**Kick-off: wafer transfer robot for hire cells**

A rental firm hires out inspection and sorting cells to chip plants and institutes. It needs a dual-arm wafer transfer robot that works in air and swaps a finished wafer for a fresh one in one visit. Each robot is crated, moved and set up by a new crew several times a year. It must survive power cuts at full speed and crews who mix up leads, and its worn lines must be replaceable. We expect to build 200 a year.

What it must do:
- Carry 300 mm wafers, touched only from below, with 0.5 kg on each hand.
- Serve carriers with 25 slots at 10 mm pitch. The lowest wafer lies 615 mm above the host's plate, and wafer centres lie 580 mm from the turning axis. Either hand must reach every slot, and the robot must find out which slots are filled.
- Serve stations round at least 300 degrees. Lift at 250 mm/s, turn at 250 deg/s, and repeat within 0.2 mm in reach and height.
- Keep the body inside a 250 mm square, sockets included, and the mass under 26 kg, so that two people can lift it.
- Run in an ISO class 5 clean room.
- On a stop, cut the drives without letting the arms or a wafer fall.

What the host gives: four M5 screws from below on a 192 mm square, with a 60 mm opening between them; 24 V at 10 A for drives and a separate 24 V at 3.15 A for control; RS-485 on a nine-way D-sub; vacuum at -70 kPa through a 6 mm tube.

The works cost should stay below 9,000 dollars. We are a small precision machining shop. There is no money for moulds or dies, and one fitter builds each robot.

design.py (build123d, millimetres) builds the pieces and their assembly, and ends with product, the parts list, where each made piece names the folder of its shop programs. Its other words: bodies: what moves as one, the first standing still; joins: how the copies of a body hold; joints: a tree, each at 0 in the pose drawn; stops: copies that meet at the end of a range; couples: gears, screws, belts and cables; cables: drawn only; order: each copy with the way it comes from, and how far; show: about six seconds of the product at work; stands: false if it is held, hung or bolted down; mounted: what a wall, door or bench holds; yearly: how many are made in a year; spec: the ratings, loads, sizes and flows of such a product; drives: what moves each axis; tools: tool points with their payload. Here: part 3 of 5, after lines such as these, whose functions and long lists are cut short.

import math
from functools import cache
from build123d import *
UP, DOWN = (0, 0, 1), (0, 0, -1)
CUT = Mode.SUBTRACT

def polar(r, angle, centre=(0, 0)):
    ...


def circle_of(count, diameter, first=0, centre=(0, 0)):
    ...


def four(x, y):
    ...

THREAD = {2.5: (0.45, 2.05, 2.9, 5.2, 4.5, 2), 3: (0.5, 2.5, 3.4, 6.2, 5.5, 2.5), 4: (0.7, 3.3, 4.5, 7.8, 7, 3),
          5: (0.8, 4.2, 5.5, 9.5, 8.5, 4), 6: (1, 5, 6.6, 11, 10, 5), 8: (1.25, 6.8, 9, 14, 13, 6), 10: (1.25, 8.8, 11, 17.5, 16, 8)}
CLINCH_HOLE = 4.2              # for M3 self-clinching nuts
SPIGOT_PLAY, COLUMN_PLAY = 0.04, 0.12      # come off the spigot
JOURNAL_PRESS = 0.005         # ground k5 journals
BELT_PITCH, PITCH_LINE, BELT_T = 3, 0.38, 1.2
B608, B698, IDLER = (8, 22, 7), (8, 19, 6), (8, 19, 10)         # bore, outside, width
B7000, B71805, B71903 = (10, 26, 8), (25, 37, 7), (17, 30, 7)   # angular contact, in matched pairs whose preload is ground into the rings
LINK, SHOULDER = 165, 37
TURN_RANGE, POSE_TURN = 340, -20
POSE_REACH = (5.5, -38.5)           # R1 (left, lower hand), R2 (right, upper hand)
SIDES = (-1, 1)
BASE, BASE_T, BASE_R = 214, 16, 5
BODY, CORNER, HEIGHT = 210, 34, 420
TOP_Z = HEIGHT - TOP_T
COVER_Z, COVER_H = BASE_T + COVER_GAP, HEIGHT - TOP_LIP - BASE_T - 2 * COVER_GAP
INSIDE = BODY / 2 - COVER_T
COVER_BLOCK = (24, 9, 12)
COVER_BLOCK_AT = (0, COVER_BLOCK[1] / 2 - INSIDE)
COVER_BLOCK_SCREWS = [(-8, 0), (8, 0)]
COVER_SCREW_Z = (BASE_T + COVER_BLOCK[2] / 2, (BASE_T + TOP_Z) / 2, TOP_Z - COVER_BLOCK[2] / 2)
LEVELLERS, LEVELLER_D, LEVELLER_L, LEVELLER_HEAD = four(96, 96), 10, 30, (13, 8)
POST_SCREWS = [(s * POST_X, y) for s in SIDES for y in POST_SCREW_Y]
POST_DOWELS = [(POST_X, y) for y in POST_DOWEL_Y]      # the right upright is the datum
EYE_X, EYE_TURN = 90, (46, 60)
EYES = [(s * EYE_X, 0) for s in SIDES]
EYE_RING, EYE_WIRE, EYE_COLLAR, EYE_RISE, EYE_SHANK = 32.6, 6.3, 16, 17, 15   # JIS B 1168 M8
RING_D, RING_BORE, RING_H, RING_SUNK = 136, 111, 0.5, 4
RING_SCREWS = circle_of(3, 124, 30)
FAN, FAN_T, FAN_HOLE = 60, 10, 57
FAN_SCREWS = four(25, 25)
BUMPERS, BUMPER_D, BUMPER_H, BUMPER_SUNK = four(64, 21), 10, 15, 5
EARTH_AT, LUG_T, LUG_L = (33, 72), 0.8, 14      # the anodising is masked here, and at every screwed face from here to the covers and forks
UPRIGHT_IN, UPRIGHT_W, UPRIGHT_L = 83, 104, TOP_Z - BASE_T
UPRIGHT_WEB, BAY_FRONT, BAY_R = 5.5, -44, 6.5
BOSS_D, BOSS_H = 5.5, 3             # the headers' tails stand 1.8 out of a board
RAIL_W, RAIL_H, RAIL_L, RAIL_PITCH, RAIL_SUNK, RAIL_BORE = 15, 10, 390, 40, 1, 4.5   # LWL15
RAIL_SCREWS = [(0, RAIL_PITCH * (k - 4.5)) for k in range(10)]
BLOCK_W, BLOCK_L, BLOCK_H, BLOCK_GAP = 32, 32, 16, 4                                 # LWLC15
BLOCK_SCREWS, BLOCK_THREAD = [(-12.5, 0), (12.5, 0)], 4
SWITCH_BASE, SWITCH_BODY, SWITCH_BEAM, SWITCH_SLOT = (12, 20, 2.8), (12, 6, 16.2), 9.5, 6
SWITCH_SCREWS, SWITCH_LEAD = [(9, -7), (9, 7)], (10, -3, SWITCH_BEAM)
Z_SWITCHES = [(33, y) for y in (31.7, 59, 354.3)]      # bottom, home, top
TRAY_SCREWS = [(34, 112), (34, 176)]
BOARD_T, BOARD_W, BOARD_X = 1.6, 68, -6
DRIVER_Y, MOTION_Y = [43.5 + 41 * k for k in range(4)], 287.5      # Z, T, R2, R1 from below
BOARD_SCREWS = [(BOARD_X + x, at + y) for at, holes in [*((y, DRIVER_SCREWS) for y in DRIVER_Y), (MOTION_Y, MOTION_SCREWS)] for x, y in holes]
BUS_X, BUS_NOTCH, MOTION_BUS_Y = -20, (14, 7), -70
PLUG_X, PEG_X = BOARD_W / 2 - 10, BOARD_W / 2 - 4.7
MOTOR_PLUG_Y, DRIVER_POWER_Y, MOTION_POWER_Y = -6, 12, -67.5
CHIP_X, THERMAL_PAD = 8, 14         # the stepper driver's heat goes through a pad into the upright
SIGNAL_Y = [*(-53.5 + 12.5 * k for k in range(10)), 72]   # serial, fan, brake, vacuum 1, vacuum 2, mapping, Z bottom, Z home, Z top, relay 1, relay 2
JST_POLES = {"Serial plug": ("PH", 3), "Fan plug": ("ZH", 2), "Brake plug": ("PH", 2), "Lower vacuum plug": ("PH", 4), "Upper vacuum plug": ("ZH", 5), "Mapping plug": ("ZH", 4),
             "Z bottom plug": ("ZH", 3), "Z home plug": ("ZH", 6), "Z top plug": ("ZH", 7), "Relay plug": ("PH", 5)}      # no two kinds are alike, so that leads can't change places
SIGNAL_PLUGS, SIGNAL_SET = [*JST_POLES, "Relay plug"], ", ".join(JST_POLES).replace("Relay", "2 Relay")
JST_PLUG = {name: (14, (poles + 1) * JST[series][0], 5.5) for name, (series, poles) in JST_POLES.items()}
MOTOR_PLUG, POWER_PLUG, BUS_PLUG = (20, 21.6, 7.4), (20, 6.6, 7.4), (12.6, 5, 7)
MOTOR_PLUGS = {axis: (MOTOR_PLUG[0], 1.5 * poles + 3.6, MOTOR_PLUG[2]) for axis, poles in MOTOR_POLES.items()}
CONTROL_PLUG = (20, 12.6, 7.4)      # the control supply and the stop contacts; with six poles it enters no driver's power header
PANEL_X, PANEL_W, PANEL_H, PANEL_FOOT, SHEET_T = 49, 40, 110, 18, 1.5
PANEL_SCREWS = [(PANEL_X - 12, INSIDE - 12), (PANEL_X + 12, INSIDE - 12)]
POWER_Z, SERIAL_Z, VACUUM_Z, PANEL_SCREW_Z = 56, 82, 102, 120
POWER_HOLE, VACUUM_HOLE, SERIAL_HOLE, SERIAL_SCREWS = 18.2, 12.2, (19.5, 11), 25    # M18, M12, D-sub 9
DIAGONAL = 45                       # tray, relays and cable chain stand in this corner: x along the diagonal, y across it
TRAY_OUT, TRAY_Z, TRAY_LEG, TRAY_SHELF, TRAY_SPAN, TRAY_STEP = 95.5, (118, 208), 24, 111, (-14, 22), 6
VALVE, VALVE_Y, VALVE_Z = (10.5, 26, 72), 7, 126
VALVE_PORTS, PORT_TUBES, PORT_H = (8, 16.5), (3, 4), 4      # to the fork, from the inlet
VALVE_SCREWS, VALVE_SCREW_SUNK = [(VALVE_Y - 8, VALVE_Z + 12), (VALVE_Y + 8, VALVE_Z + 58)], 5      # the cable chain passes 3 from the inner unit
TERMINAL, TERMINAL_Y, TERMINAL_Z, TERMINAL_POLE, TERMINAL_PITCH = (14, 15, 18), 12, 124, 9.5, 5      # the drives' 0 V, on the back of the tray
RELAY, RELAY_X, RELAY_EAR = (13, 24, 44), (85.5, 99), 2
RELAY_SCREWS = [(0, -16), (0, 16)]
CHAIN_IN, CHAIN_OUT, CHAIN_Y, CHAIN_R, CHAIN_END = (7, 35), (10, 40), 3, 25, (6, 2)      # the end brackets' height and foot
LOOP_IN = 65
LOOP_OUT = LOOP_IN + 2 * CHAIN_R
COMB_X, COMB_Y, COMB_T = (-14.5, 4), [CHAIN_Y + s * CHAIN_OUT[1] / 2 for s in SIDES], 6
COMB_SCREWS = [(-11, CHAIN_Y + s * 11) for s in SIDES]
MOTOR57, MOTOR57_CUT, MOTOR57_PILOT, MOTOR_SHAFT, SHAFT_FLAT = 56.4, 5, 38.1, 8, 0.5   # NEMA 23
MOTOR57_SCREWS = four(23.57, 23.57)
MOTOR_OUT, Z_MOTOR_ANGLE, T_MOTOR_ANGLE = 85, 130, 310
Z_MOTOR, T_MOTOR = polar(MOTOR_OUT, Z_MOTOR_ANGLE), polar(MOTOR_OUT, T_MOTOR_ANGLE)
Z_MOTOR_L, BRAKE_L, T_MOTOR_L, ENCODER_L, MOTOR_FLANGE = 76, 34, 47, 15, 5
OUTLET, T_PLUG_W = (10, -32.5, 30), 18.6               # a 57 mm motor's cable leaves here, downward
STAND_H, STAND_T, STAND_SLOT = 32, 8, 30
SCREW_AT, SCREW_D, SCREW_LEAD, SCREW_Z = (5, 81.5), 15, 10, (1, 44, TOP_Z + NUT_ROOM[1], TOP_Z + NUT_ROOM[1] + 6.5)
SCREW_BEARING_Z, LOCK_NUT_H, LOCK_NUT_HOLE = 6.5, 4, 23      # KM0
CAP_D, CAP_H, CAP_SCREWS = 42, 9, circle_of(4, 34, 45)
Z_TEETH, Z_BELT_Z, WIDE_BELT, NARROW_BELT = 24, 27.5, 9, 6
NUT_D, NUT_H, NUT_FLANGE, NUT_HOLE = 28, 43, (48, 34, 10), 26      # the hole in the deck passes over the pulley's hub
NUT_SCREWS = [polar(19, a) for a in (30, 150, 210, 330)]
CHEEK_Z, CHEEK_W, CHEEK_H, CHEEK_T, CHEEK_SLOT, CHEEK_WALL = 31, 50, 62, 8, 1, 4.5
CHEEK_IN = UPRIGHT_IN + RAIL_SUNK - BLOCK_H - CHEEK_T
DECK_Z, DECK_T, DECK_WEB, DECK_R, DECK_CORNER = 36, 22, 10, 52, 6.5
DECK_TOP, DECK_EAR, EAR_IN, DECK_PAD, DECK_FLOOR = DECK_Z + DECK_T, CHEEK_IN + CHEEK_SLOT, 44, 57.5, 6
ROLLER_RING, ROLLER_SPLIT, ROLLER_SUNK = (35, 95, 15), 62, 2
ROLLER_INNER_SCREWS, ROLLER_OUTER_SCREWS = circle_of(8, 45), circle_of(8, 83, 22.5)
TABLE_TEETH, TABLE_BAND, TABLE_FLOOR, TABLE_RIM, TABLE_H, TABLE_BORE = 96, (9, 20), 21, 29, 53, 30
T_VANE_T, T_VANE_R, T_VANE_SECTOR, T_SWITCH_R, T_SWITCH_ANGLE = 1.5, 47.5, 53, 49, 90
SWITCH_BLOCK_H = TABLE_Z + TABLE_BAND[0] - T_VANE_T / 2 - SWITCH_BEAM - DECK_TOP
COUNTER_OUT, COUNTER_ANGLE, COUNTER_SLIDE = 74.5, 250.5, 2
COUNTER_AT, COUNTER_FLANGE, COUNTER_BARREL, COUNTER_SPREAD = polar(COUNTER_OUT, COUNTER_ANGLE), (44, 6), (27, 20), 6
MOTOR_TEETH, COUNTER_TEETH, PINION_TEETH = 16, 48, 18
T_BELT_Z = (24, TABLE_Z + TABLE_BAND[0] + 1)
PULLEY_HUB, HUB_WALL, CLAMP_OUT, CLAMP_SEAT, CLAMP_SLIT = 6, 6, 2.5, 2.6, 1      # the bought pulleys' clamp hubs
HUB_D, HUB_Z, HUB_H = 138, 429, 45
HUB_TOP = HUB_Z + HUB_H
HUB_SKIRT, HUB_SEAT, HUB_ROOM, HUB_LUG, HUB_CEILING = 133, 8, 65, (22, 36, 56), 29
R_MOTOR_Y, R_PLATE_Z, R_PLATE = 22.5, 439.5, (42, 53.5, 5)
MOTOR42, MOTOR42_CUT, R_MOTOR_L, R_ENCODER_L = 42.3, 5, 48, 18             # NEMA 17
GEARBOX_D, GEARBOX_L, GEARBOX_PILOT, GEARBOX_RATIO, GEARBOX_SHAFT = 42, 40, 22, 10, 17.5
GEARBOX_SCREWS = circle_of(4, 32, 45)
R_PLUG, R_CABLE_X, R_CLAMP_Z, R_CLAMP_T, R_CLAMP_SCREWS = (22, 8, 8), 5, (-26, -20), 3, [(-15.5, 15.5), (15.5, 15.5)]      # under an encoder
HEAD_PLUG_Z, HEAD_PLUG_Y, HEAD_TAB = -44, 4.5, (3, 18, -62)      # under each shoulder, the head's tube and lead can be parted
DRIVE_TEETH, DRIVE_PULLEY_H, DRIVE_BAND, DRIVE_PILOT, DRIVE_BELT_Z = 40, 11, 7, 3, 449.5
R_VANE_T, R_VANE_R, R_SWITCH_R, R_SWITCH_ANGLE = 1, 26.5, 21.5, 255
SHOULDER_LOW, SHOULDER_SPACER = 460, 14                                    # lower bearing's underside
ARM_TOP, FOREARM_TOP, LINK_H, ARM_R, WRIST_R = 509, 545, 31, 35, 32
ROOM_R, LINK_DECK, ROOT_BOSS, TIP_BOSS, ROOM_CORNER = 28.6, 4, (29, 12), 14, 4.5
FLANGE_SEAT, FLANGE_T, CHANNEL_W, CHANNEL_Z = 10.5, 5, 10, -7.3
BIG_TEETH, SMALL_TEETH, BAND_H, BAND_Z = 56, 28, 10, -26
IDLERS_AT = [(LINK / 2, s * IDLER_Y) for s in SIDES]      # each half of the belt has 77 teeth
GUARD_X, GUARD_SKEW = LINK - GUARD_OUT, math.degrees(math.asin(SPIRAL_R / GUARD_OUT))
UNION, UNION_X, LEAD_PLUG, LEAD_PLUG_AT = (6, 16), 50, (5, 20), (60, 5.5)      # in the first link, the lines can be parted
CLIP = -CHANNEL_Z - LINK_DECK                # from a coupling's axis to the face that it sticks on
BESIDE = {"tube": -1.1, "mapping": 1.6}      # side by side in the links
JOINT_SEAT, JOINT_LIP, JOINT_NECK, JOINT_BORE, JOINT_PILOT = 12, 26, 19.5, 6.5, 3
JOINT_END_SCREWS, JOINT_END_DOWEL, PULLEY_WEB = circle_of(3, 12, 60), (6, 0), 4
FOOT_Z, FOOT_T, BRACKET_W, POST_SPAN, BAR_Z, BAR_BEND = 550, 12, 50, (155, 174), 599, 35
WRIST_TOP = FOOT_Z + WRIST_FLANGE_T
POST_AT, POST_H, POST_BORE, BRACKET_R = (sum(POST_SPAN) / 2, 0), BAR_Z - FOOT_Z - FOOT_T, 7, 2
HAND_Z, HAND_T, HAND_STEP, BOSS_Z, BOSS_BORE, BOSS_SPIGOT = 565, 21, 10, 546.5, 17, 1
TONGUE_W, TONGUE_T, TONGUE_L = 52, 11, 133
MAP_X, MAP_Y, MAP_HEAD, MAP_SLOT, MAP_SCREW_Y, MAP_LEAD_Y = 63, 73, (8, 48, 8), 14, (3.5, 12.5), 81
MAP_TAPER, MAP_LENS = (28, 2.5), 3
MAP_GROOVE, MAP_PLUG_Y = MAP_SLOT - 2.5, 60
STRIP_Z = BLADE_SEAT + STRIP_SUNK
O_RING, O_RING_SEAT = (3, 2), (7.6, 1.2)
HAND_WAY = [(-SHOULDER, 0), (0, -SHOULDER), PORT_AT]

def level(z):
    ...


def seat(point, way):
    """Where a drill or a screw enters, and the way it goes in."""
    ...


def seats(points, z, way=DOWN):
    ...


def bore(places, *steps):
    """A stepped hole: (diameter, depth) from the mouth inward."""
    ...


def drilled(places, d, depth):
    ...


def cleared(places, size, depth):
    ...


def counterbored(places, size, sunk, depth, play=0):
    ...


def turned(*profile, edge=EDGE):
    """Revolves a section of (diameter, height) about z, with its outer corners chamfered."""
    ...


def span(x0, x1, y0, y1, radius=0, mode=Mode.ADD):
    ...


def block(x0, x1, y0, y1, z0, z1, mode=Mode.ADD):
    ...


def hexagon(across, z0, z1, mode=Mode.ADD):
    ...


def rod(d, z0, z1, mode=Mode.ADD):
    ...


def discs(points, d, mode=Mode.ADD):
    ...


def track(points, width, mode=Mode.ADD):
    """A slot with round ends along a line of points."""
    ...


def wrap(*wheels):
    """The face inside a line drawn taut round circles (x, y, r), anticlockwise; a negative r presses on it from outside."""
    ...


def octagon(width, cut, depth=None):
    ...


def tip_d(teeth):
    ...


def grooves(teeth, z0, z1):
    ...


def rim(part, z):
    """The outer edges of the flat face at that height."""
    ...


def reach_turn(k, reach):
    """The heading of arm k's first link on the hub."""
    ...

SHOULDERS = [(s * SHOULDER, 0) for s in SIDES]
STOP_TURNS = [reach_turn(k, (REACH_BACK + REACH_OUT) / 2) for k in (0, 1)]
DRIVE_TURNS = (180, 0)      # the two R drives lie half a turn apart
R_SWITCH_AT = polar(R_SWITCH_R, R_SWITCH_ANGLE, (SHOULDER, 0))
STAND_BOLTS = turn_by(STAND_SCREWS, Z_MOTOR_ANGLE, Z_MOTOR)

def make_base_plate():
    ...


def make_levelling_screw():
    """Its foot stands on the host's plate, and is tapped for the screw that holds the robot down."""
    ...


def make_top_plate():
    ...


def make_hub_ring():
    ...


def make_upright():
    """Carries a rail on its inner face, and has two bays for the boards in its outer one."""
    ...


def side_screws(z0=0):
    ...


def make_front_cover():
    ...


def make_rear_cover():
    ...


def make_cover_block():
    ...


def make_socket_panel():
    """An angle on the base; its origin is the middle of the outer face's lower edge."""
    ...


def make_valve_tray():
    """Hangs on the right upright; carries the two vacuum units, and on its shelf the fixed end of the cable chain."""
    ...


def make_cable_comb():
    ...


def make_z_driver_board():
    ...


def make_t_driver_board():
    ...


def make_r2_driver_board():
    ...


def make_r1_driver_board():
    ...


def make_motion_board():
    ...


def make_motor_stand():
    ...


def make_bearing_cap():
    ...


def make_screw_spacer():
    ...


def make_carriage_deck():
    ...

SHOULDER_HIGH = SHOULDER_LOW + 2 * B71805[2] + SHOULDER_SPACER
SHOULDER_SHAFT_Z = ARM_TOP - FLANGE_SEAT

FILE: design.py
# ================================================================ Bought parts

STANDARD = {
    "Base screw": "ISO4762 M5x20", "Top screw": "ISO4762 M5x20", "Upright dowel": "ISO2338 4x12", "Rail screw": "ISO4762 M3x10",
    "Ring screw": "ISO10642 M3x10", "Mast screw": "ISO4762 M3x10", "Fan screw": "ISO4762 M4x16", "Cover block screw": "ISO4762 M3x20", "Cover screw": "ISO7380 M3x6", "Seam screw": "ISO7380 M3x8",
    "Panel screw": "ISO4762 M4x8", "Serial socket nut": "ISO4032 M3", "Clinch nut": "CLINCH M3",
    "Relay screw": "ISO4762 M3x10", "Earth screw": "ISO4762 M4x8", "Tray screw": "ISO7380 M3x6",
    "Valve screw": "ISO4762 M3x20", "Shelf comb screw": "ISO4762 M3x12", "Deck comb screw": "ISO4762 M3x16", "Switch screw": "ISO4762 M2.5x8",
    "Board screw": "ISO4762 M2.5x6", "Stand screw": "ISO4762 M4x20", "Z motor screw": "ISO4762 M4x12", "Cap screw": "ISO4762 M3x20",
    "Pulley clamp screw": "ISO4762 M3x8", "Cable clamp screw": "ISO4762 M3x8", "Block screw": "ISO4762 M3x6", "Cheek screw": "ISO4762 M4x20",
    "Ball nut screw": "ISO4762 M4x20", "Outer race screw": "ISO4762 M4x16", "Turntable screw": "ISO4762 M4x30",
    "T switch screw": "ISO4762 M2.5x20", "T vane screw": "ISO7380 M3x6", "Housing screw": "ISO4762 M4x16",
    "T motor screw": "ISO4762 M4x10", "Lower tube screw": "ISO4762 M3x30", "Upper tube screw": "ISO4762 M3x20", "Hub dowel": "ISO2338 3x12",
    "Hub screw": "ISO4762 M4x40", "Gearbox screw": "ISO10642 M3x10", "Motor plate screw": "ISO7380 M4x12", "R switch screw": "ISO4762 M2.5x8",
    "Shoulder pulley screw": "ISO4762 M3x16", "Drive pulley screw": "ISO4762 M3x16", "Drive pulley dowel": "ISO2338 3x10",
    "Shoulder flange screw": "ISO10642 M3x10", "Elbow collar screw": "ISO4762 M3x16", "Wrist collar screw": "ISO4762 M3x12", "Fixed pulley dowel": "ISO2338 3x10",
    "Joint pulley screw": "ISO4762 M2.5x8", "Joint pulley dowel": "ISO2338 2.5x8", "Elbow flange screw": "ISO4762 M3x10", "Elbow dowel": "ISO2338 3x10",
    "Idler screw": "ISO7380 M3x20", "Arm lid screw": "ISO10642 M2.5x6", "Elbow lid screw": "ISO10642 M2.5x8", "Forearm lid screw": "ISO10642 M2.5x6",
    "Elbow cap screw": "ISO10642 M2.5x6", "Hand screw": "ISO4762 M4x30", "Hand dowel": "ISO2338 3x20", "Mapping head screw": "ISO4762 M2.5x12",
    "Foot screw": "ISO4762 M4x8", "Foot dowel": "ISO2338 3x8", "Post screw": "ISO4762 M4x16", "Post dowel": "ISO2338 3x10", "Duct plug": "ISO4026 M5x4",
    "Guard screw": "ISO4762 M2.5x8", "Lead cover screw": "ISO10642 M2.5x6", "Foot strip screw": "ISO10642 M2.5x6", "Fork screw": "ISO10642 M3x8", "Fork seal": "ORING 3x2",
}
NUTS, LEVELLER_WASHER = {3: (5.5, 2.4), LEVELLER_D: (14, 6)}, (10.5, 18, 1.6)
FLANGE_H, BELT_PLAY, BARB_L, SHAFT_L, PILOT_H = 1, 0.5, 7, 21, 1.6
SOCKET_IN, NUT_T, POWER_THREAD, JACK_SHANK, STOP_PIN_L = 14, 3, 18, 6, 16
SHOULDER_LINER = SHOULDER_SHAFT_Z - SHOULDER_LOW + DRIVE_PULLEY_H + R_VANE_T
LINER_FOOT = JOINT_PILOT + PULLEY_WEB + 3      # a joint's liner reaches past the pulley's screw heads
ELBOW_LINER, WRIST_LINER = (top - 6 + JOINT_SEAT + LINER_FOOT for top in (FOREARM_TOP - FLANGE_SEAT - ARM_TOP, WRIST_TOP - FOREARM_TOP))


def make_screw(norm, size, length):
    head, key = THREAD[size][4:]
    tip = [(0, -length), (0.78 * size, -length), (size, 0.11 * size - length)]
    with BuildPart() as screw:
        if norm == "ISO4762":
            turned(*tip, (size, 0), (head, 0), (head, 0.9 * size), (head - 0.16 * size, size), (0, size), edge=0)
            hexagon(key, 0.45 * size, size, CUT)
        elif norm == "ISO7380":
            turned(*tip, (size, 0), (1.9 * size, 0), (1.9 * size, 0.55 * size), (0, 0.55 * size), edge=0)
            fillet(rim(screw, 0.55 * size), 0.47 * size)
            hexagon(0.8 * key, 0.15 * size, 0.55 * size, CUT)
        elif norm == "ISO10642":
            turned(*tip, (size, -0.62 * size), (2.24 * size, 0), (0, 0), edge=0)
            hexagon(0.8 * key, -0.44 * size, 0, CUT)
        else:
            turned(*tip, (size, 0), (0, 0), edge=0)
            hexagon(size / 2, -0.39 * length, 0, CUT)
    return screw.part


def make_dowel(d, length):
    with BuildPart() as dowel:
        turned((0, 0), (d, 0), (d, length), (0, length), edge=d / 10)
    return dowel.part


def make_nut(size, across, height):
    with BuildPart() as nut:
        turned((size, 0), (across, 0), (1.16 * across, 0.06 * across), (1.16 * across, height - 0.06 * across), (across, height), (size, height), edge=0)
        hexagon(across, 0, height, Mode.INTERSECT)
    return nut.part


def make_ring(inside, outside, height, edge=0):
    with BuildPart() as ring:
        turned((inside, 0), (outside, 0), (outside, height), (inside, height), edge=edge)
    return ring.part


def make_clinch_nut():
    with BuildPart() as nut:
        turned((3, -0.9), (CLINCH_HOLE, -0.9), (CLINCH_HOLE, 0), (6.3, 0), (6.3, 1.5), (3, 1.5), edge=0)
    return nut.part


def make_liner(d, length):
    """Nylon sleeving in a hollow shaft, so that tube and lead don't chafe."""
    return make_ring(d - 0.6, d - SPIGOT_PLAY, length)


def make_o_ring():
    with BuildPart() as ring:
        Torus(sum(O_RING) / 2, O_RING[1] / 2)
    return ring.part


@cache
def standard(name):
    norm, size = STANDARD[name].split()
    sizes = [float(n) for n in size.lstrip("M").split("x")]
    others = {"ISO2338": lambda: make_dowel(*sizes), "ISO4032": lambda: make_nut(*sizes, *NUTS[sizes[0]]), "CLINCH": make_clinch_nut, "ORING": make_o_ring}
    return others[norm]() if norm in others else make_screw(norm, *sizes)


def make_inner_ring(bearing):
    d, outside, width = bearing
    return make_ring(d, d + 0.32 * (outside - d), width, 0.3)


def make_outer_ring(bearing):
    d, outside, width = bearing
    return make_ring(d + 0.32 * (outside - d) + 0.1, outside, width, 0.3)


def make_race(outer):
    d, outside, width = ROLLER_RING
    split, far = (ROLLER_SPLIT + 0.1, outside) if outer else (ROLLER_SPLIT, d)
    with BuildPart() as race:
        turned((far, 0), (split, 0), (split, width / 2 - 3), (split + 6, width / 2), (split, width / 2 + 3), (split, width), (far, width), edge=0)
        drilled(seats(ROLLER_OUTER_SCREWS if outer else ROLLER_INNER_SCREWS, width), 4, width)
    return race.part


def make_eye_bolt():
    with BuildPart() as bolt:
        turned((0, -EYE_SHANK), (8, -EYE_SHANK), (8, 0), (EYE_COLLAR, 0), (EYE_COLLAR, 2.5), (10, 6.5), (0, 6.5))
        with Locations(Pos(0, 0, EYE_RISE) * Rot(90, 0, 0)):
            Torus((EYE_RING - EYE_WIRE) / 2, EYE_WIRE / 2)
    return bolt.part


def make_fan():
    with BuildPart() as fan:
        with BuildSketch():
            RectangleRounded(FAN, FAN, 4)
            discs(FAN_SCREWS, THREAD[4][2], CUT)
            Circle(FAN_HOLE / 2, mode=CUT)
            Circle(13)
        extrude(amount=FAN_T)
        with BuildSketch():      # struts and guard
            Circle(21.5)
            Circle(20, mode=CUT)
            for turn in (0, 90):
                Rectangle(FAN - 1, 2.5, turn)
        extrude(amount=1.5)
        with PolarLocations(0, 7):
            with Locations(Pos(19.5, 0, 5.8) * Rot(35, 0, 0)):
                Box(15.5, 10, 0.8)
    return fan.part


def rail_section(play):
    span(-RAIL_W / 2 - play, RAIL_W / 2 + play, 0, RAIL_H + play)
    discs([(s * RAIL_W / 2, 7.2) for s in SIDES], 2.6 - 2 * play, CUT)


def make_rail():
    with BuildPart() as rail:
        with BuildSketch(Plane.XZ):
            rail_section(0)
        extrude(amount=RAIL_L / 2, both=True)
        bore(seats(RAIL_SCREWS, RAIL_H), (6, 0), (6, RAIL_BORE), (3.5, RAIL_BORE), (3.5, RAIL_H))
    return rail.part


def make_rail_block():
    with BuildPart() as piece:
        block(-BLOCK_W / 2, BLOCK_W / 2, -BLOCK_L / 2, BLOCK_L / 2, BLOCK_GAP, BLOCK_H)
        with BuildSketch(Plane.XZ):
            rail_section(0.03)
        extrude(amount=BLOCK_L / 2, both=True, mode=CUT)
        drilled(seats(BLOCK_SCREWS, BLOCK_H), 3, BLOCK_THREAD)
    return piece.part


def make_photo_switch():
    """Its slot opens toward the origin."""
    with BuildPart() as switch:
        for length, width, height in (SWITCH_BASE, SWITCH_BODY):
            block(0, length, -width / 2, width / 2, 0, height)
        block(0, 7.5, -SWITCH_BODY[1], SWITCH_BODY[1], SWITCH_BEAM - SWITCH_SLOT / 2, SWITCH_BEAM + SWITCH_SLOT / 2, CUT)
        cleared(seats(SWITCH_SCREWS, SWITCH_BASE[2]), 2.5, SWITCH_BASE[2])
    return switch.part


def make_plug(size):
    """A latching header with its plug in it; the lead leaves toward +x."""
    length, width, height = size
    with BuildPart() as plug:
        block(0, length / 2, -width / 2, width / 2, 0, height)
        block(length / 2, length, 0.6 - width / 2, width / 2 - 0.6, 0.3, height - 0.3)
        block(length / 2 - 3, length - 2, -1.5, 1.5, height - 0.3, height + 1)
    return plug.part


def make_bus_plug():
    with BuildPart() as plug:
        Box(*BUS_PLUG, align=(Align.CENTER, Align.CENTER, Align.MIN))
    return plug.part


def make_power_socket():
    with BuildPart() as socket:
        turned((0, -SOCKET_IN), (POWER_THREAD, -SOCKET_IN), (POWER_THREAD, 0), (21, 0), (21, 2), (16, 2), (16, 10), (13, 10), (13, 1), (0, 1))
        with BuildSketch(level(1)):
            discs(circle_of(3, 3.2) + circle_of(9, 8.6), 1.5)
        extrude(amount=7)
    return socket.part


def make_serial_socket():
    with BuildPart() as socket:
        with BuildSketch():
            RectangleRounded(31, 12.5, 1)
            discs([(s * SERIAL_SCREWS / 2, 0) for s in SIDES], 3.1, CUT)
        extrude(amount=1)
        with BuildSketch(level(1)) as shell:
            Trapezoid(17.6, 8.4, 80)
            fillet(shell.vertices(), 2.5)
        extrude(amount=6)
        with BuildSketch():
            RectangleRounded(SERIAL_HOLE[0] - 0.4, SERIAL_HOLE[1] - 0.4, 2)
        extrude(amount=-SOCKET_IN)
    return socket.part


def make_jack_screw():
    with BuildPart() as screw:
        hexagon(4.75, 0, 4.8)
        rod(3, -JACK_SHANK, 0)
        rod(2.8, 1, 4.8, CUT)      # 4-40 UNC, for the plug's screw
    return screw.part

def make_thermal_pad():
    with BuildPart() as pad:
        Box(THERMAL_PAD, THERMAL_PAD, BOSS_H, align=(Align.CENTER, Align.CENTER, Align.MAX))
    return pad.part


def make_vacuum_inlet():
    with BuildPart() as inlet:
        turned((4, -SOCKET_IN), (12, -SOCKET_IN), (12, 9), (6, 9), (6, -4), (4, -4))
        hexagon(14, 0, 5)
        rod(6, 0, 5, CUT)
    return inlet.part


def make_relay():
    length, width, height = RELAY
    with BuildPart() as relay:
        with BuildSketch():
            RectangleRounded(length, width, 1.5)
        extrude(amount=height)
        with BuildSketch():
            track(RELAY_SCREWS, 8)
            discs(RELAY_SCREWS, THREAD[3][2], CUT)
        extrude(amount=RELAY_EAR)
    return relay.part


def make_return_terminal():
    """Six push-in poles on one bar, three above and three below; it sticks on with its back."""
    depth, width, height = TERMINAL
    with BuildPart() as terminal:
        block(0, depth, -width / 2, width / 2, 0, height)
        for z, way in ((0, UP), (height, DOWN)):
            drilled(seats([(TERMINAL_POLE, n * TERMINAL_PITCH) for n in (-1, 0, 1)], z, way), 3.6, 1)
    return terminal.part


def make_earth_lug():
    """A ring terminal; its lead leaves toward +x."""
    with BuildPart() as lug:
        with BuildSketch():
            Circle(4)
            span(0, LUG_L, -2, 2)
            Circle(THREAD[4][2] / 2, mode=CUT)
        extrude(amount=LUG_T)
        block(LUG_L / 2, LUG_L, -2, 2, LUG_T, 4)
    return lug.part


def make_chain_end():
    """The cable chain's bracket, which shares the screws of a comb."""
    height, foot = CHAIN_END
    with BuildPart() as end:
        with BuildSketch():
            span(COMB_X[0], -CHAIN_OUT[0] / 2, *COMB_Y)
            discs(COMB_SCREWS, THREAD[3][2], CUT)
        extrude(amount=foot)
        with BuildSketch():
            with Locations((0, CHAIN_Y)):
                Rectangle(*CHAIN_OUT)
                Rectangle(*CHAIN_IN, mode=CUT)
        extrude(amount=height)
    return end.part


def make_coupling(d, length, hole=0):
    """An in-line union or plug along x, in the clip that sticks it to a face above."""
    with BuildPart() as coupling:
        Cylinder(d / 2, length, rotation=(0, 90, 0))
        block(-length / 4, length / 4, -d / 2 - 0.3, d / 2 + 0.3, -d / 4, CLIP)
        if hole:
            Cylinder(hole / 2, length, rotation=(0, 90, 0), mode=CUT)
    return coupling.part


def make_port_plug():
    with BuildPart() as plug:
        turned((0, 0), (PORT_TUBES[1] + 0.02, 0), (PORT_TUBES[1] + 0.02, -PORT_H - 2), (6, -PORT_H - 2), (6, -PORT_H - 6), (0, -PORT_H - 6), edge=0.3)
    return plug.part


def make_vacuum_unit():
    thick, width, height = VALVE
    with BuildPart() as unit:
        block(0, thick, VALVE_Y - width / 2, VALVE_Y + width / 2, 0, height)
        block(1.5, thick - 1.5, VALVE_Y + width / 2 - 0.5, VALVE_Y + width / 2, height - 26, height - 4, CUT)      # the display
        with BuildSketch():
            discs([(thick / 2, y) for y in VALVE_PORTS], 7.5)
            for y, d in zip(VALVE_PORTS, PORT_TUBES):
                discs([(thick / 2, y)], d, CUT)
        extrude(amount=-PORT_H)
        counterbored([seat((0, y, z - VALVE_Z), (1, 0, 0)) for y, z in VALVE_SCREWS], 3, VALVE_SCREW_SUNK, thick)
    return unit.part


def make_barb():
    with BuildPart() as barb:
        turned((0, -2.4), (3, -2.4), (3, 0), (1.4, 0), (1.4, BARB_L - 2), (1.8, BARB_L - 2), (1.3, BARB_L), (0, BARB_L), edge=0)
        hexagon(4.5, 0, 2.5)
        rod(0.9, -3, BARB_L, CUT)
    return barb.part


def make_mapping_head():
    width, length, height = MAP_HEAD
    with BuildPart() as head:
        with BuildSketch():
            span(-width / 2, width / 2, 0, length, 3.2)
            discs([(0, y) for y in MAP_SCREW_Y], THREAD[2.5][2], CUT)
        extrude(amount=-height)
        with BuildSketch(Plane.YZ):
            Polygon((length - MAP_TAPER[0], -height), (length, -height), (length, MAP_TAPER[1] - height), align=None)
        extrude(amount=width, both=True, mode=CUT)
        drilled([seat((s * width / 2, length - MAP_LENS, (MAP_TAPER[1] - height) / 2), (-s, 0, 0)) for s in SIDES], 3, 0.5)      # the lens
    return head.part


def make_stator57(length, hole, outlet=12):
    """Its face is at z = 0, and the shaft points down. The T motor's outlet is a plug, so that its cables can be changed."""
    with BuildPart() as motor:
        with BuildSketch():
            Polygon(*octagon(MOTOR57, MOTOR57_CUT), align=None)
            discs(MOTOR57_SCREWS, hole, CUT)
        extrude(amount=MOTOR_FLANGE)
        with BuildSketch(level(MOTOR_FLANGE)):
            Rectangle(MOTOR57, MOTOR57)
            with Locations(*four(MOTOR57 / 2, MOTOR57 / 2)):
                RectangleRounded(18, 18, 4.4, mode=CUT)
        extrude(amount=length - MOTOR_FLANGE)
        rod(MOTOR57_PILOT, -PILOT_H, 0)
        block(OUTLET[0] + 6 - outlet, OUTLET[0] + 6, OUTLET[1] - 3.5, -MOTOR57 / 2, OUTLET[2], OUTLET[2] + 12)
        rod(30.4, 7.9, length - 7.9, CUT)
        rod(MOTOR_SHAFT + 0.06, -PILOT_H, length, CUT)
    return motor.part


def make_rotor57(length):
    with BuildPart() as rotor:
        rod(MOTOR_SHAFT, -SHAFT_L, length - 1)
        rod(30, 8, length - 8)
        block(MOTOR_SHAFT / 2 - SHAFT_FLAT, MOTOR_SHAFT, -MOTOR_SHAFT, MOTOR_SHAFT, -SHAFT_L, -3, CUT)
    return rotor.part


def make_brake():
    with BuildPart() as brake:
        turned((0, 0), (54, 0), (54, BRAKE_L), (0, BRAKE_L), edge=1)
        block(-4, 4, -32, -25, BRAKE_L / 2, BRAKE_L / 2 + 8)
    return brake.part


def make_encoder():
    with BuildPart() as encoder:
        turned((0, 0), (44, 0), (44, ENCODER_L), (0, ENCODER_L), edge=1.5)
    return encoder.part


def make_gearbox():
    """Its face is at z = 0, and the shaft points up."""
    with BuildPart() as gearbox:
        turned((MOTOR_SHAFT + 0.06, 2), (GEARBOX_PILOT, 2), (GEARBOX_PILOT, 0), (GEARBOX_D, 0), (GEARBOX_D, -GEARBOX_L), (6, -GEARBOX_L), (6, 4 - GEARBOX_L),
               (30.4, 4 - GEARBOX_L), (30.4, -11.9), (MOTOR_SHAFT + 0.06, -11.9), edge=0.3)
        drilled(seats(GEARBOX_SCREWS, 0), 3, 7)
    return gearbox.part


def make_planet_carrier():
    with BuildPart() as carrier:
        rod(MOTOR_SHAFT, -12, GEARBOX_SHAFT)
        rod(30, 4.1 - GEARBOX_L, -12)
        rod(5.4, -GEARBOX_L, 16 - GEARBOX_L, CUT)
        block(MOTOR_SHAFT / 2 - SHAFT_FLAT, MOTOR_SHAFT, -MOTOR_SHAFT, MOTOR_SHAFT, 2.5, GEARBOX_SHAFT, CUT)
    return carrier.part


def make_stator42():
    with BuildPart() as motor:
        with BuildSketch():
            Polygon(*octagon(MOTOR42, MOTOR42_CUT), align=None)
        extrude(amount=-R_MOTOR_L)
        rod(22.4, 7.9 - R_MOTOR_L, -7.9, CUT)
        rod(5.06, -R_MOTOR_L, 0, CUT)
    return motor.part


def make_rotor42():
    with BuildPart() as rotor:
        rod(5, 1 - R_MOTOR_L, 15)
        rod(22, 8 - R_MOTOR_L, -8)
    return rotor.part


def make_encoder42():
    with BuildPart() as encoder:
        with BuildSketch():
            Polygon(*octagon(MOTOR42, MOTOR42_CUT), align=None)
        extrude(amount=-R_ENCODER_L)
        with Locations((0, 0, -R_ENCODER_L)):
            Box(*R_PLUG, align=(Align.CENTER, Align.CENTER, Align.MAX))
        drilled(seats(R_CLAMP_SCREWS, -R_ENCODER_L, UP), 3, 7)
    return encoder.part


def make_ball_screw():
    foot, start, end, top = SCREW_Z
    with BuildPart() as screw:
        turned((0, foot), (B7000[0], foot), (B7000[0], start), (SCREW_D, start), (SCREW_D, end), (B608[0] + JOURNAL_PRESS, end), (B608[0] + JOURNAL_PRESS, top), (0, top))
    return screw.part


def make_ball_nut():
    across, flats, thick = NUT_FLANGE
    with BuildPart() as nut:
        turned((SCREW_D + 0.06, 0), (across, 0), (across, thick), (NUT_D, thick), (NUT_D, NUT_H), (SCREW_D + 0.06, NUT_H))
        block(-across, across, -flats / 2, flats / 2, 0, NUT_H, Mode.INTERSECT)
        cleared(seats(NUT_SCREWS, thick), 4, thick)
    return nut.part


def make_lock_nut():
    with BuildPart() as nut:
        turned((B7000[0], 0), (18, 0), (18, LOCK_NUT_H - 1.3), (13.5, LOCK_NUT_H), (B7000[0], LOCK_NUT_H), edge=0)
        with PolarLocations(9, 4):
            Box(4, 3, 2 * LOCK_NUT_H, mode=CUT)
    return nut.part


def clamp_screw(width, hole):
    """Its place across the slit of a bought pulley's hub."""
    return seat((hole / 2 + CLAMP_OUT, CLAMP_SEAT, width / 2 + BELT_PLAY + FLANGE_H + PULLEY_HUB / 2), (0, -1, 0))


def make_stock_pulley(teeth, width, hole, open_end=False):
    """With its slit clamp hub upward; the origin is in the middle of the belt. An open end has no flange, and slides into its belt."""
    tip, band, hub, screw = tip_d(teeth), width / 2 + BELT_PLAY, hole + 2 * HUB_WALL, clamp_screw(width, hole)
    flange, face = max(round(tip + 3.6), hub + 1), band + FLANGE_H
    end = [(hole, -band), (tip, -band)] if open_end else [(hole, -face), (flange, -face), (flange, -band), (tip, -band)]
    with BuildPart() as pulley:
        turned(*end, (tip, band), (flange, band), (flange, face), (hub, face), (hub, face + PULLEY_HUB), (hole, face + PULLEY_HUB), edge=0)
        grooves(teeth, -band, band)
        block(0, hub, -CLAMP_SLIT / 2, CLAMP_SLIT / 2, face, face + PULLEY_HUB, CUT)
        block(screw.position.X - THREAD[3][4] / 2 - 0.1, hub, CLAMP_SEAT, hub, face, face + PULLEY_HUB, CUT)
        bore([screw], (THREAD[3][2], 0), (THREAD[3][2], CLAMP_SEAT), (3, CLAMP_SEAT), (3, hub))
    return pulley.part


def make_belt(width, *wheels):
    with BuildPart() as belt:
        with BuildSketch():
            add(wrap(*((x, y, r + BELT_T) for x, y, r in wheels)))
            add(wrap(*wheels), mode=CUT)
        extrude(amount=width / 2, both=True)
    return belt.part


def wheel(at, teeth):
    return (*at, tip_d(teeth) / 2)


Z_WHEELS = wheel(Z_MOTOR, Z_TEETH), wheel(SCREW_AT, Z_TEETH)
T_WHEELS = wheel(T_MOTOR, MOTOR_TEETH), wheel(COUNTER_AT, COUNTER_TEETH)
TABLE_WHEELS = wheel(COUNTER_AT, PINION_TEETH), wheel((0, 0), TABLE_TEETH)
R_WHEELS = wheel((0, R_MOTOR_Y), MOTOR_TEETH), wheel((SHOULDER, 0), DRIVE_TEETH)
IDLER_WHEELS = [(*xy, -IDLER[1] / 2 - BELT_T) for xy in IDLERS_AT]
ARM_WHEELS = wheel((0, 0), BIG_TEETH), IDLER_WHEELS[0], wheel((LINK, 0), SMALL_TEETH), IDLER_WHEELS[1]


# ================================================================ Places

def at(x=0, y=0, z=0, turn=0):
    return Pos(x, y, z) * Rot(0, 0, turn)


def stack(*heights, xy=(0, 0)):
    return [Pos(*xy, z) for z in heights]


def put(piece, frames, places=(Location(),)):
    """A copy at each of the places in each of the frames."""
    return [frame * place * piece for frame in (frames if isinstance(frames, list) else [frames]) for place in places]


FLOOR, OVER = Location(), Rot(180, 0, 0)
SIDE_VIEWS = [Rot(0, 0, 180) * Location(Plane.YZ), Location(Plane.YZ)]
UPRIGHTS = [side * Pos(0, BASE_T, UPRIGHT_IN) for side in SIDE_VIEWS]
CHEEKS = [side * Pos(0, CHEEK_Z, CHEEK_IN) for side in SIDE_VIEWS]
RAILS = [upright * Pos(0, UPRIGHT_L / 2, RAIL_SUNK) * OVER for upright in UPRIGHTS]
Z_SWITCH_PLACES = [UPRIGHTS[1] * Pos(*xy) * OVER for xy in Z_SWITCHES]
DRIVERS = [UPRIGHTS[1] * Pos(BOARD_X, y, UPRIGHT_WEB + BOSS_H) for y in DRIVER_Y]
MOTION = UPRIGHTS[1] * Pos(BOARD_X, MOTION_Y, UPRIGHT_WEB + BOSS_H)
JST_PLACES = {name: [Pos(PLUG_X, y, BOARD_T) for y, plug in zip(SIGNAL_Y, SIGNAL_PLUGS) if plug == name] for name in JST_POLES}
COVER_BLOCKS = [Pos(*COVER_BLOCK_AT, BASE_T), Pos(*COVER_BLOCK_AT, TOP_Z) * Rot(0, 180, 0)]
CORNER_VIEW = Rot(0, 0, DIAGONAL)
SOCKETS = [Location(Plane((PANEL_X, INSIDE, z), x_dir=(1, 0, 0), z_dir=(0, 1, 0))) for z in (POWER_Z, SERIAL_Z, VACUUM_Z)]
VALVES = [CORNER_VIEW * Pos(TRAY_OUT - SHEET_T - n * VALVE[0], 0, VALVE_Z) for n in (1, 2)]
RELAYS = [CORNER_VIEW * Pos(x, 0, BASE_T) for x in RELAY_X]
TERMINAL_PLACE, MAST = CORNER_VIEW * Pos(TRAY_OUT, TERMINAL_Y, TERMINAL_Z), CORNER_VIEW * Pos(0, 0, DECK_TOP - DECK_WEB)
EARTH = at(*EARTH_AT, BASE_T, -DIAGONAL)
COMBS = [CORNER_VIEW * Pos(LOOP_OUT, 0, TRAY_Z[1]), CORNER_VIEW * Pos(LOOP_IN, 0, DECK_TOP)]

Z_MOTOR_PLACE, T_MOTOR_PLACE = at(*Z_MOTOR, BASE_T + STAND_H, Z_MOTOR_ANGLE), at(*T_MOTOR, DECK_Z + DECK_FLOOR, T_MOTOR_ANGLE)
Z_BELT_MID, T_BELT_MID, TABLE_BELT_MID, R_BELT_MID = Z_BELT_Z + WIDE_BELT / 2, T_BELT_Z[0] + NARROW_BELT / 2, T_BELT_Z[1] + WIDE_BELT / 2, DRIVE_BELT_Z + NARROW_BELT / 2
Z_PULLEYS = [at(*Z_MOTOR, Z_BELT_MID, Z_MOTOR_ANGLE), Pos(*SCREW_AT, Z_BELT_MID)]
T_PULLEYS = [at(*T_MOTOR, T_BELT_MID, T_MOTOR_ANGLE), at(*COUNTER_AT, T_BELT_MID, 180), at(*COUNTER_AT, TABLE_BELT_MID, 180)]
COUNTER_HOUSING = at(*COUNTER_AT, DECK_TOP, COUNTER_ANGLE)
SCREW_BEARINGS = stack(SCREW_BEARING_Z, SCREW_BEARING_Z + B7000[2], xy=SCREW_AT)
COUNTER_BEARINGS = stack(DECK_TOP, DECK_TOP + B698[2] + COUNTER_SPREAD, xy=COUNTER_AT)
T_SWITCH_PLACE = at(*polar(T_SWITCH_R, T_SWITCH_ANGLE), DECK_TOP + SWITCH_BLOCK_H, T_SWITCH_ANGLE)

COLUMN = Rot(0, 0, POSE_TURN)
DRIVES = [COLUMN * Rot(0, 0, turn) for turn in DRIVE_TURNS]
GEARBOXES = [drive * Pos(0, R_MOTOR_Y, R_PLATE_Z) for drive in DRIVES]
R_PULLEYS = [drive * Pos(0, R_MOTOR_Y, R_BELT_MID) * OVER for drive in DRIVES]
R_CLAMPS = [gearbox * Pos(0, 0, -GEARBOX_L - R_MOTOR_L - R_ENCODER_L) for gearbox in GEARBOXES]
CLAMP_SCREWS = [place * clamp_screw(width, hole) for place, width, hole in zip(
    R_PULLEYS + T_PULLEYS + Z_PULLEYS, [NARROW_BELT] * 4 + [WIDE_BELT] * 3, [MOTOR_SHAFT] * 3 + [B698[0]] * 2 + [MOTOR_SHAFT, B7000[0]])]
R_SWITCH_PLACES = [drive * at(*R_SWITCH_AT, HUB_Z + HUB_CEILING, R_SWITCH_ANGLE) * OVER for drive in DRIVES]
SHOULDER_PULLEYS = [COLUMN * at(*xy, HUB_TOP, turn) for xy, turn in zip(SHOULDERS, STOP_TURNS)]
ARMS = [COLUMN * at(*SHOULDERS[k], ARM_TOP, reach_turn(k, POSE_REACH[k])) for k in (0, 1)]
FOREARMS = [ARMS[k] * at(LINK, 0, FOREARM_TOP - ARM_TOP, 2 * SIDES[k] * (90 + POSE_REACH[k])) for k in (0, 1)]
HANDS = [COLUMN * Pos(0, -2 * LINK * math.sin(math.radians(reach))) for reach in POSE_REACH]
WRISTS = [hand * Pos(*xy, WRIST_TOP) for hand, xy in zip(HANDS, SHOULDERS)]
LINKS = [ARMS[0], FOREARMS[0], ARMS[1], FOREARMS[1]]
TIPS = [link * Pos(LINK, 0) for link in LINKS]
ELBOW_PULLEYS = [forearm * Pos(0, 0, ARM_TOP - FOREARM_TOP - JOINT_SEAT) for forearm in FOREARMS]
WRIST_PULLEYS = [wrist * Pos(0, 0, FOREARM_TOP - WRIST_TOP - JOINT_SEAT) for wrist in WRISTS]
JOINT_PULLEYS = [ELBOW_PULLEYS[0], WRIST_PULLEYS[0], ELBOW_PULLEYS[1], WRIST_PULLEYS[1]]
DRIVE_PULLEYS = [arm * Pos(0, 0, SHOULDER_LOW - ARM_TOP) for arm in ARMS]
R_VANES = [pulley * Pos(0, 0, -DRIVE_PULLEY_H) * lie for pulley, lie in zip(DRIVE_PULLEYS, (Pos(0, 0, -R_VANE_T), Rot(0, 0, 2 * R_SWITCH_ANGLE) * OVER))]
SHOULDER_BEARINGS, JOINT_BEARINGS = stack(SHOULDER_LOW - HUB_TOP, SHOULDER_HIGH - B71805[2] - HUB_TOP), stack(-JOINT_SEAT, B71903[2] - JOINT_SEAT)
IDLERS = [link * Pos(*xy, BAND_Z) for link in LINKS for xy in IDLERS_AT]
GUARDS = [link * Pos(GUARD_X, 0, -TIP_BOSS) for link in LINKS]
ARM_BELTS = [link * Pos(0, 0, BAND_Z + BAND_H / 2) * flip for link, flip in zip(LINKS, [Location(), Pos(LINK, 0) * Rot(0, 180, 0)] * 2)]
UNIONS = [arm * Pos(UNION_X, BESIDE["tube"], CHANNEL_Z) for arm in ARMS]
HEAD_UNIONS = [clamp * Pos(SHOULDER, -R_MOTOR_Y - HEAD_PLUG_Y, HEAD_PLUG_Z - UNION[1] / 2) * Rot(0, -90, 0) for clamp in R_CLAMPS]
HEAD_PLUG = R_CLAMPS[0] * Pos(SHOULDER, HEAD_PLUG_Y - R_MOTOR_Y, HEAD_PLUG_Z - LEAD_PLUG[1] / 2) * Rot(0, -90, 0)
LOWER_HAND, FOOT, BAR = HANDS[0] * Pos(0, 0, HAND_Z), HANDS[1] * Pos(0, 0, FOOT_Z), HANDS[1] * Pos(0, 0, BAR_Z)
FORKS = [tongue * Pos(0, -TONGUE_L) for tongue in (LOWER_HAND, BAR)]
MAPPING_HEADS = [LOWER_HAND * Pos(s * MAP_X, MAP_Y, MAP_SLOT) for s in SIDES]
MAP_LEAD_Z = MAP_GROOVE - CLIP
LEAD_PLUGS = [ARMS[0] * Pos(*LEAD_PLUG_AT, CHANNEL_Z), LOWER_HAND * at(0, MAP_PLUG_Y, MAP_LEAD_Z, 90), HEAD_PLUG]
BARBS = [LOWER_HAND * Pos(*HAND_WAY[0], STRIP_Z) * OVER, BAR * Pos(*POST_AT) * OVER]


if __name__ == "__main__":
    assembly = Compound(children=[
        # Body
        FLOOR * make_base_plate(),  # Base plate-1
        *put(make_upright(), UPRIGHTS),  # Upright
        *put(standard("Upright dowel"), stack(BASE_T - 6, TOP_Z - 6), [Pos(*xy) for xy in POST_DOWELS]),  # Upright dowel
        *put(standard("Base screw"), FLOOR, seats(POST_SCREWS, 5.5, UP)),  # Base screw
        Pos(0, 0, TOP_Z) * make_top_plate(),  # Top plate-1
        *put(standard("Top screw"), FLOOR, seats(POST_SCREWS, HEIGHT)),  # Top screw
        Pos(0, 0, HEIGHT - RING_SUNK) * make_hub_ring(),  # Hub ring-1
        *put(standard("Ring screw"), FLOOR, seats(RING_SCREWS, HEIGHT + RING_H)),  # Ring screw
        *put(make_eye_bolt(), [at(*xy, HEIGHT, turn) for xy, turn in zip(EYES, EYE_TURN)]),  # Eye bolt
        *put(make_levelling_screw(), FLOOR, seats(LEVELLERS, 0)),  # Levelling screw
        *put(make_ring(*LEVELLER_WASHER), FLOOR, seats(LEVELLERS, BASE_T)),  # Levelling washer
        *put(make_nut(LEVELLER_D, *NUTS[LEVELLER_D]), FLOOR, seats(LEVELLERS, BASE_T + LEVELLER_WASHER[2])),  # Levelling nut
        *put(make_dowel(BUMPER_D, BUMPER_H), FLOOR, seats(BUMPERS, BASE_T - BUMPER_SUNK) + seats(BUMPERS, TOP_Z + BUMPER_SUNK, UP)),  # Bumper
        Pos(0, 0, BASE_T) * make_fan(),  # Fan-1
        *put(standard("Fan screw"), FLOOR, seats(FAN_SCREWS, BASE_T + FAN_T)),  # Fan screw
        *put(make_cover_block(), COVER_BLOCKS),  # Cover block
        *put(standard("Cover block screw"), COVER_BLOCKS, seats(COVER_BLOCK_SCREWS, COVER_BLOCK[2])),  # Cover block screw
        Pos(0, 0, COVER_Z) * make_front_cover(),  # Front cover-1
        Pos(0, 0, COVER_Z) * make_rear_cover(),  # Rear cover-1
        *put(standard("Cover screw"), FLOOR, [*(seat((0, -BODY / 2, z), (0, 1, 0)) for z in COVER_SCREW_Z[::2]), seat((PANEL_X, BODY / 2, PANEL_SCREW_Z), (0, -1, 0))]),  # Cover screw
        *put(standard("Seam screw"), FLOOR, side_screws()),  # Seam screw
        # Electrics and vacuum
        Pos(PANEL_X, INSIDE, BASE_T) * make_socket_panel(),  # Socket panel-1
        *put(standard("Panel screw"), FLOOR, seats(PANEL_SCREWS, BASE_T + SHEET_T)),  # Panel screw
        SOCKETS[0] * make_power_socket(),  # Power socket-1
        SOCKETS[0] * Pos(0, 0, -SHEET_T - NUT_T) * make_nut(POWER_THREAD, 22, NUT_T),  # Power socket nut-1
        SOCKETS[1] * make_serial_socket(),  # Serial socket-1
        *put(make_jack_screw(), SOCKETS[1], [at(s * SERIAL_SCREWS / 2, 0, 1, 90) for s in SIDES]),  # Jack screw
        *put(standard("Serial socket nut"), SOCKETS[1], [at(s * SERIAL_SCREWS / 2, 0, -SHEET_T - NUTS[3][1], 90) for s in SIDES]),  # Serial socket nut
        SOCKETS[2] * make_vacuum_inlet(),  # Vacuum inlet-1
        SOCKETS[2] * Pos(0, 0, -SHEET_T - NUT_T) * make_nut(12, 17, NUT_T),  # Vacuum inlet nut-1
        *put(make_relay(), RELAYS),  # Stop relay
        *put(standard("Relay screw"), RELAYS, seats(RELAY_SCREWS, RELAY_EAR)),  # Relay screw
        EARTH * make_earth_lug(),  # Earth lug-1
        EARTH * Pos(0, 0, LUG_T) * standard("Earth screw"),  # Earth screw-1
        CORNER_VIEW * Pos(0, 0, TRAY_Z[0]) * make_valve_tray(),  # Valve tray-1
        *put(standard("Tray screw"), UPRIGHTS[1], seats(TRAY_SCREWS, -SHEET_T, UP)),  # Tray screw
        *put(standard("Clinch nut"), CORNER_VIEW, [seat((TRAY_OUT, y, z), (-1, 0, 0)) for y, z in VALVE_SCREWS]),  # Clinch nut
        *put(standard("Clinch nut"), COMBS[0], seats(COMB_SCREWS, -SHEET_T, UP)),  # Clinch nut
        seat((PANEL_X, INSIDE - SHEET_T, PANEL_SCREW_Z), (0, 1, 0)) * standard("Clinch nut"),  # Clinch nut-5
        *put(make_vacuum_unit(), VALVES),  # Vacuum unit
        *put(standard("Valve screw"), VALVES[1], [seat((VALVE_SCREW_SUNK, y, z - VALVE_Z), (1, 0, 0)) for y, z in VALVE_SCREWS]),  # Valve screw
        VALVES[0] * Pos(VALVE[0] / 2, VALVE_PORTS[1]) * make_port_plug(),  # Port plug-1
        TERMINAL_PLACE * make_return_terminal(),  # Return terminal-1
        *put(make_cable_comb(), COMBS),  # Cable comb
        *put(make_chain_end(), COMBS, stack(COMB_T)),  # Cable chain end
        *put(standard("Shelf comb screw"), COMBS[0], seats(COMB_SCREWS, COMB_T + CHAIN_END[1])),  # Shelf comb screw
        *put(standard("Deck comb screw"), COMBS[1], seats(COMB_SCREWS, COMB_T + CHAIN_END[1])),  # Deck comb screw
        *put(make_photo_switch(), [*Z_SWITCH_PLACES, *R_SWITCH_PLACES]),  # Photo switch
        T_SWITCH_PLACE * make_photo_switch(),  # T home switch-1
        *put(standard("Switch screw"), Z_SWITCH_PLACES, seats(SWITCH_SCREWS, SWITCH_BASE[2])),  # Switch screw
        DRIVERS[0] * make_z_driver_board(),  # Z driver board-1
        DRIVERS[1] * make_t_driver_board(),  # T driver board-1
        DRIVERS[2] * make_r2_driver_board(),  # R2 driver board-1
        DRIVERS[3] * make_r1_driver_board(),  # R1 driver board-1
        *put(make_thermal_pad(), DRIVERS, [Pos(CHIP_X, MOTOR_PLUG_Y)]),  # Thermal pad
        MOTION * make_motion_board(),  # Motion board-1
        *put(standard("Board screw"), UPRIGHTS[1], seats(BOARD_SCREWS, UPRIGHT_WEB + BOSS_H + BOARD_T)),  # Board screw
        DRIVERS[0] * Pos(PLUG_X, MOTOR_PLUG_Y, BOARD_T) * make_plug(MOTOR_PLUGS["Z"]),  # Z motor plug-1
        DRIVERS[1] * Pos(PLUG_X, MOTOR_PLUG_Y, BOARD_T) * make_plug(MOTOR_PLUGS["T"]),  # T motor plug-1
        DRIVERS[2] * Pos(PLUG_X, MOTOR_PLUG_Y, BOARD_T) * make_plug(MOTOR_PLUGS["R2"]),  # R2 motor plug-1
        DRIVERS[3] * Pos(PLUG_X, MOTOR_PLUG_Y, BOARD_T) * make_plug(MOTOR_PLUGS["R1"]),  # R1 motor plug-1
        *put(make_plug(POWER_PLUG), DRIVERS, [Pos(PLUG_X, DRIVER_POWER_Y, BOARD_T)]),  # Power plug
        MOTION * Pos(PLUG_X, MOTION_POWER_Y, BOARD_T) * make_plug(CONTROL_PLUG),  # Control plug-1
        *put(make_plug(JST_PLUG["Fan plug"]), MOTION, JST_PLACES["Fan plug"]),  # Fan plug
        *put(make_plug(JST_PLUG["Lower vacuum plug"]), MOTION, JST_PLACES["Lower vacuum plug"]),  # Lower vacuum plug
        *put(make_plug(JST_PLUG["Upper vacuum plug"]), MOTION, JST_PLACES["Upper vacuum plug"]),  # Upper vacuum plug
        *put(make_plug(JST_PLUG["Mapping plug"]), MOTION, JST_PLACES["Mapping plug"]),  # Mapping plug
        *put(make_plug(JST_PLUG["Z bottom plug"]), MOTION, JST_PLACES["Z bottom plug"]),  # Z bottom plug
        *put(make_plug(JST_PLUG["Z home plug"]), MOTION, JST_PLACES["Z home plug"]),  # Z home plug
        *put(make_plug(JST_PLUG["Z top plug"]), MOTION, JST_PLACES["Z top plug"]),  # Z top plug
        *put(make_plug(JST_PLUG["Serial plug"]), MOTION, JST_PLACES["Serial plug"]),  # Serial plug

        *put(make_plug(JST_PLUG["Brake plug"]), MOTION, JST_PLACES["Brake plug"]),  # Brake plug
        *put(make_plug(JST_PLUG["Relay plug"]), MOTION, JST_PLACES["Relay plug"]),  # Relay plug
        *put(make_bus_plug(), [*DRIVERS, MOTION * Pos(0, MOTION_BUS_Y)], [Pos(BUS_X, 0, BOARD_T)]),  # Bus plug
        # Z axis
        *put(make_rail(), RAILS),  # Rail
        *put(standard("Rail screw"), RAILS, seats(RAIL_SCREWS, RAIL_H - RAIL_BORE)),  # Rail screw
        Z_MOTOR_PLACE * Pos(0, 0, -STAND_H) * make_motor_stand(),  # Motor stand-1
        *put(standard("Stand screw"), FLOOR, seats(STAND_BOLTS, 4.4, UP)),  # Stand screw
        Z_MOTOR_PLACE * make_stator57(Z_MOTOR_L, 5),  # Z motor-1
        Z_MOTOR_PLACE * make_rotor57(Z_MOTOR_L),  # Z rotor-1
        Z_MOTOR_PLACE * Pos(0, 0, Z_MOTOR_L) * make_brake(),  # Z brake-1
        Z_MOTOR_PLACE * Pos(0, 0, Z_MOTOR_L + BRAKE_L) * make_encoder(),  # Z encoder-1
        *put(standard("Z motor screw"), Z_MOTOR_PLACE, seats(MOTOR57_SCREWS, MOTOR_FLANGE)),  # Z motor screw
        Z_PULLEYS[0] * make_stock_pulley(Z_TEETH, WIDE_BELT, MOTOR_SHAFT, open_end=True),  # Z motor pulley-1
        Z_PULLEYS[1] * make_stock_pulley(Z_TEETH, WIDE_BELT, B7000[0]),  # Ball screw pulley-1
        *put(standard("Pulley clamp screw"), CLAMP_SCREWS),  # Pulley clamp screw
        Pos(0, 0, Z_BELT_MID) * make_belt(WIDE_BELT, *Z_WHEELS),  # Z belt-1
        Pos(*SCREW_AT) * make_ball_screw(),  # Ball screw-1
        Pos(*SCREW_AT, DECK_TOP) * make_ball_nut(),  # Ball nut-1
        *put(standard("Ball nut screw"), Pos(*SCREW_AT), seats(NUT_SCREWS, DECK_TOP + NUT_FLANGE[2])),  # Ball nut screw
        *put(make_inner_ring(B7000), SCREW_BEARINGS),  # Thrust bearing inner ring
        *put(make_outer_ring(B7000), SCREW_BEARINGS),  # Thrust bearing outer ring
        Pos(*SCREW_AT, SCREW_BEARING_Z - LOCK_NUT_H) * make_lock_nut(),  # Lock nut-1
        Pos(*SCREW_AT, SCREW_BEARING_Z + 2 * B7000[2]) * make_screw_spacer(),  # Screw spacer-1
        Pos(*SCREW_AT, BASE_T) * make_bearing_cap(),  # Bearing cap-1
        *put(standard("Cap screw"), Pos(*SCREW_AT), seats(CAP_SCREWS, 3.2, UP)),  # Cap screw
        Pos(*SCREW_AT, SCREW_Z[2]) * make_inner_ring(B608),  # Top bearing inner ring-1
        Pos(*SCREW_AT, SCREW_Z[2]) * make_outer_ring(B608),  # Top bearing outer ring-1
        # Carriage and T axis
        Pos(0, 0, DECK_Z) * make_carriage_deck(),  # Carriage deck-1
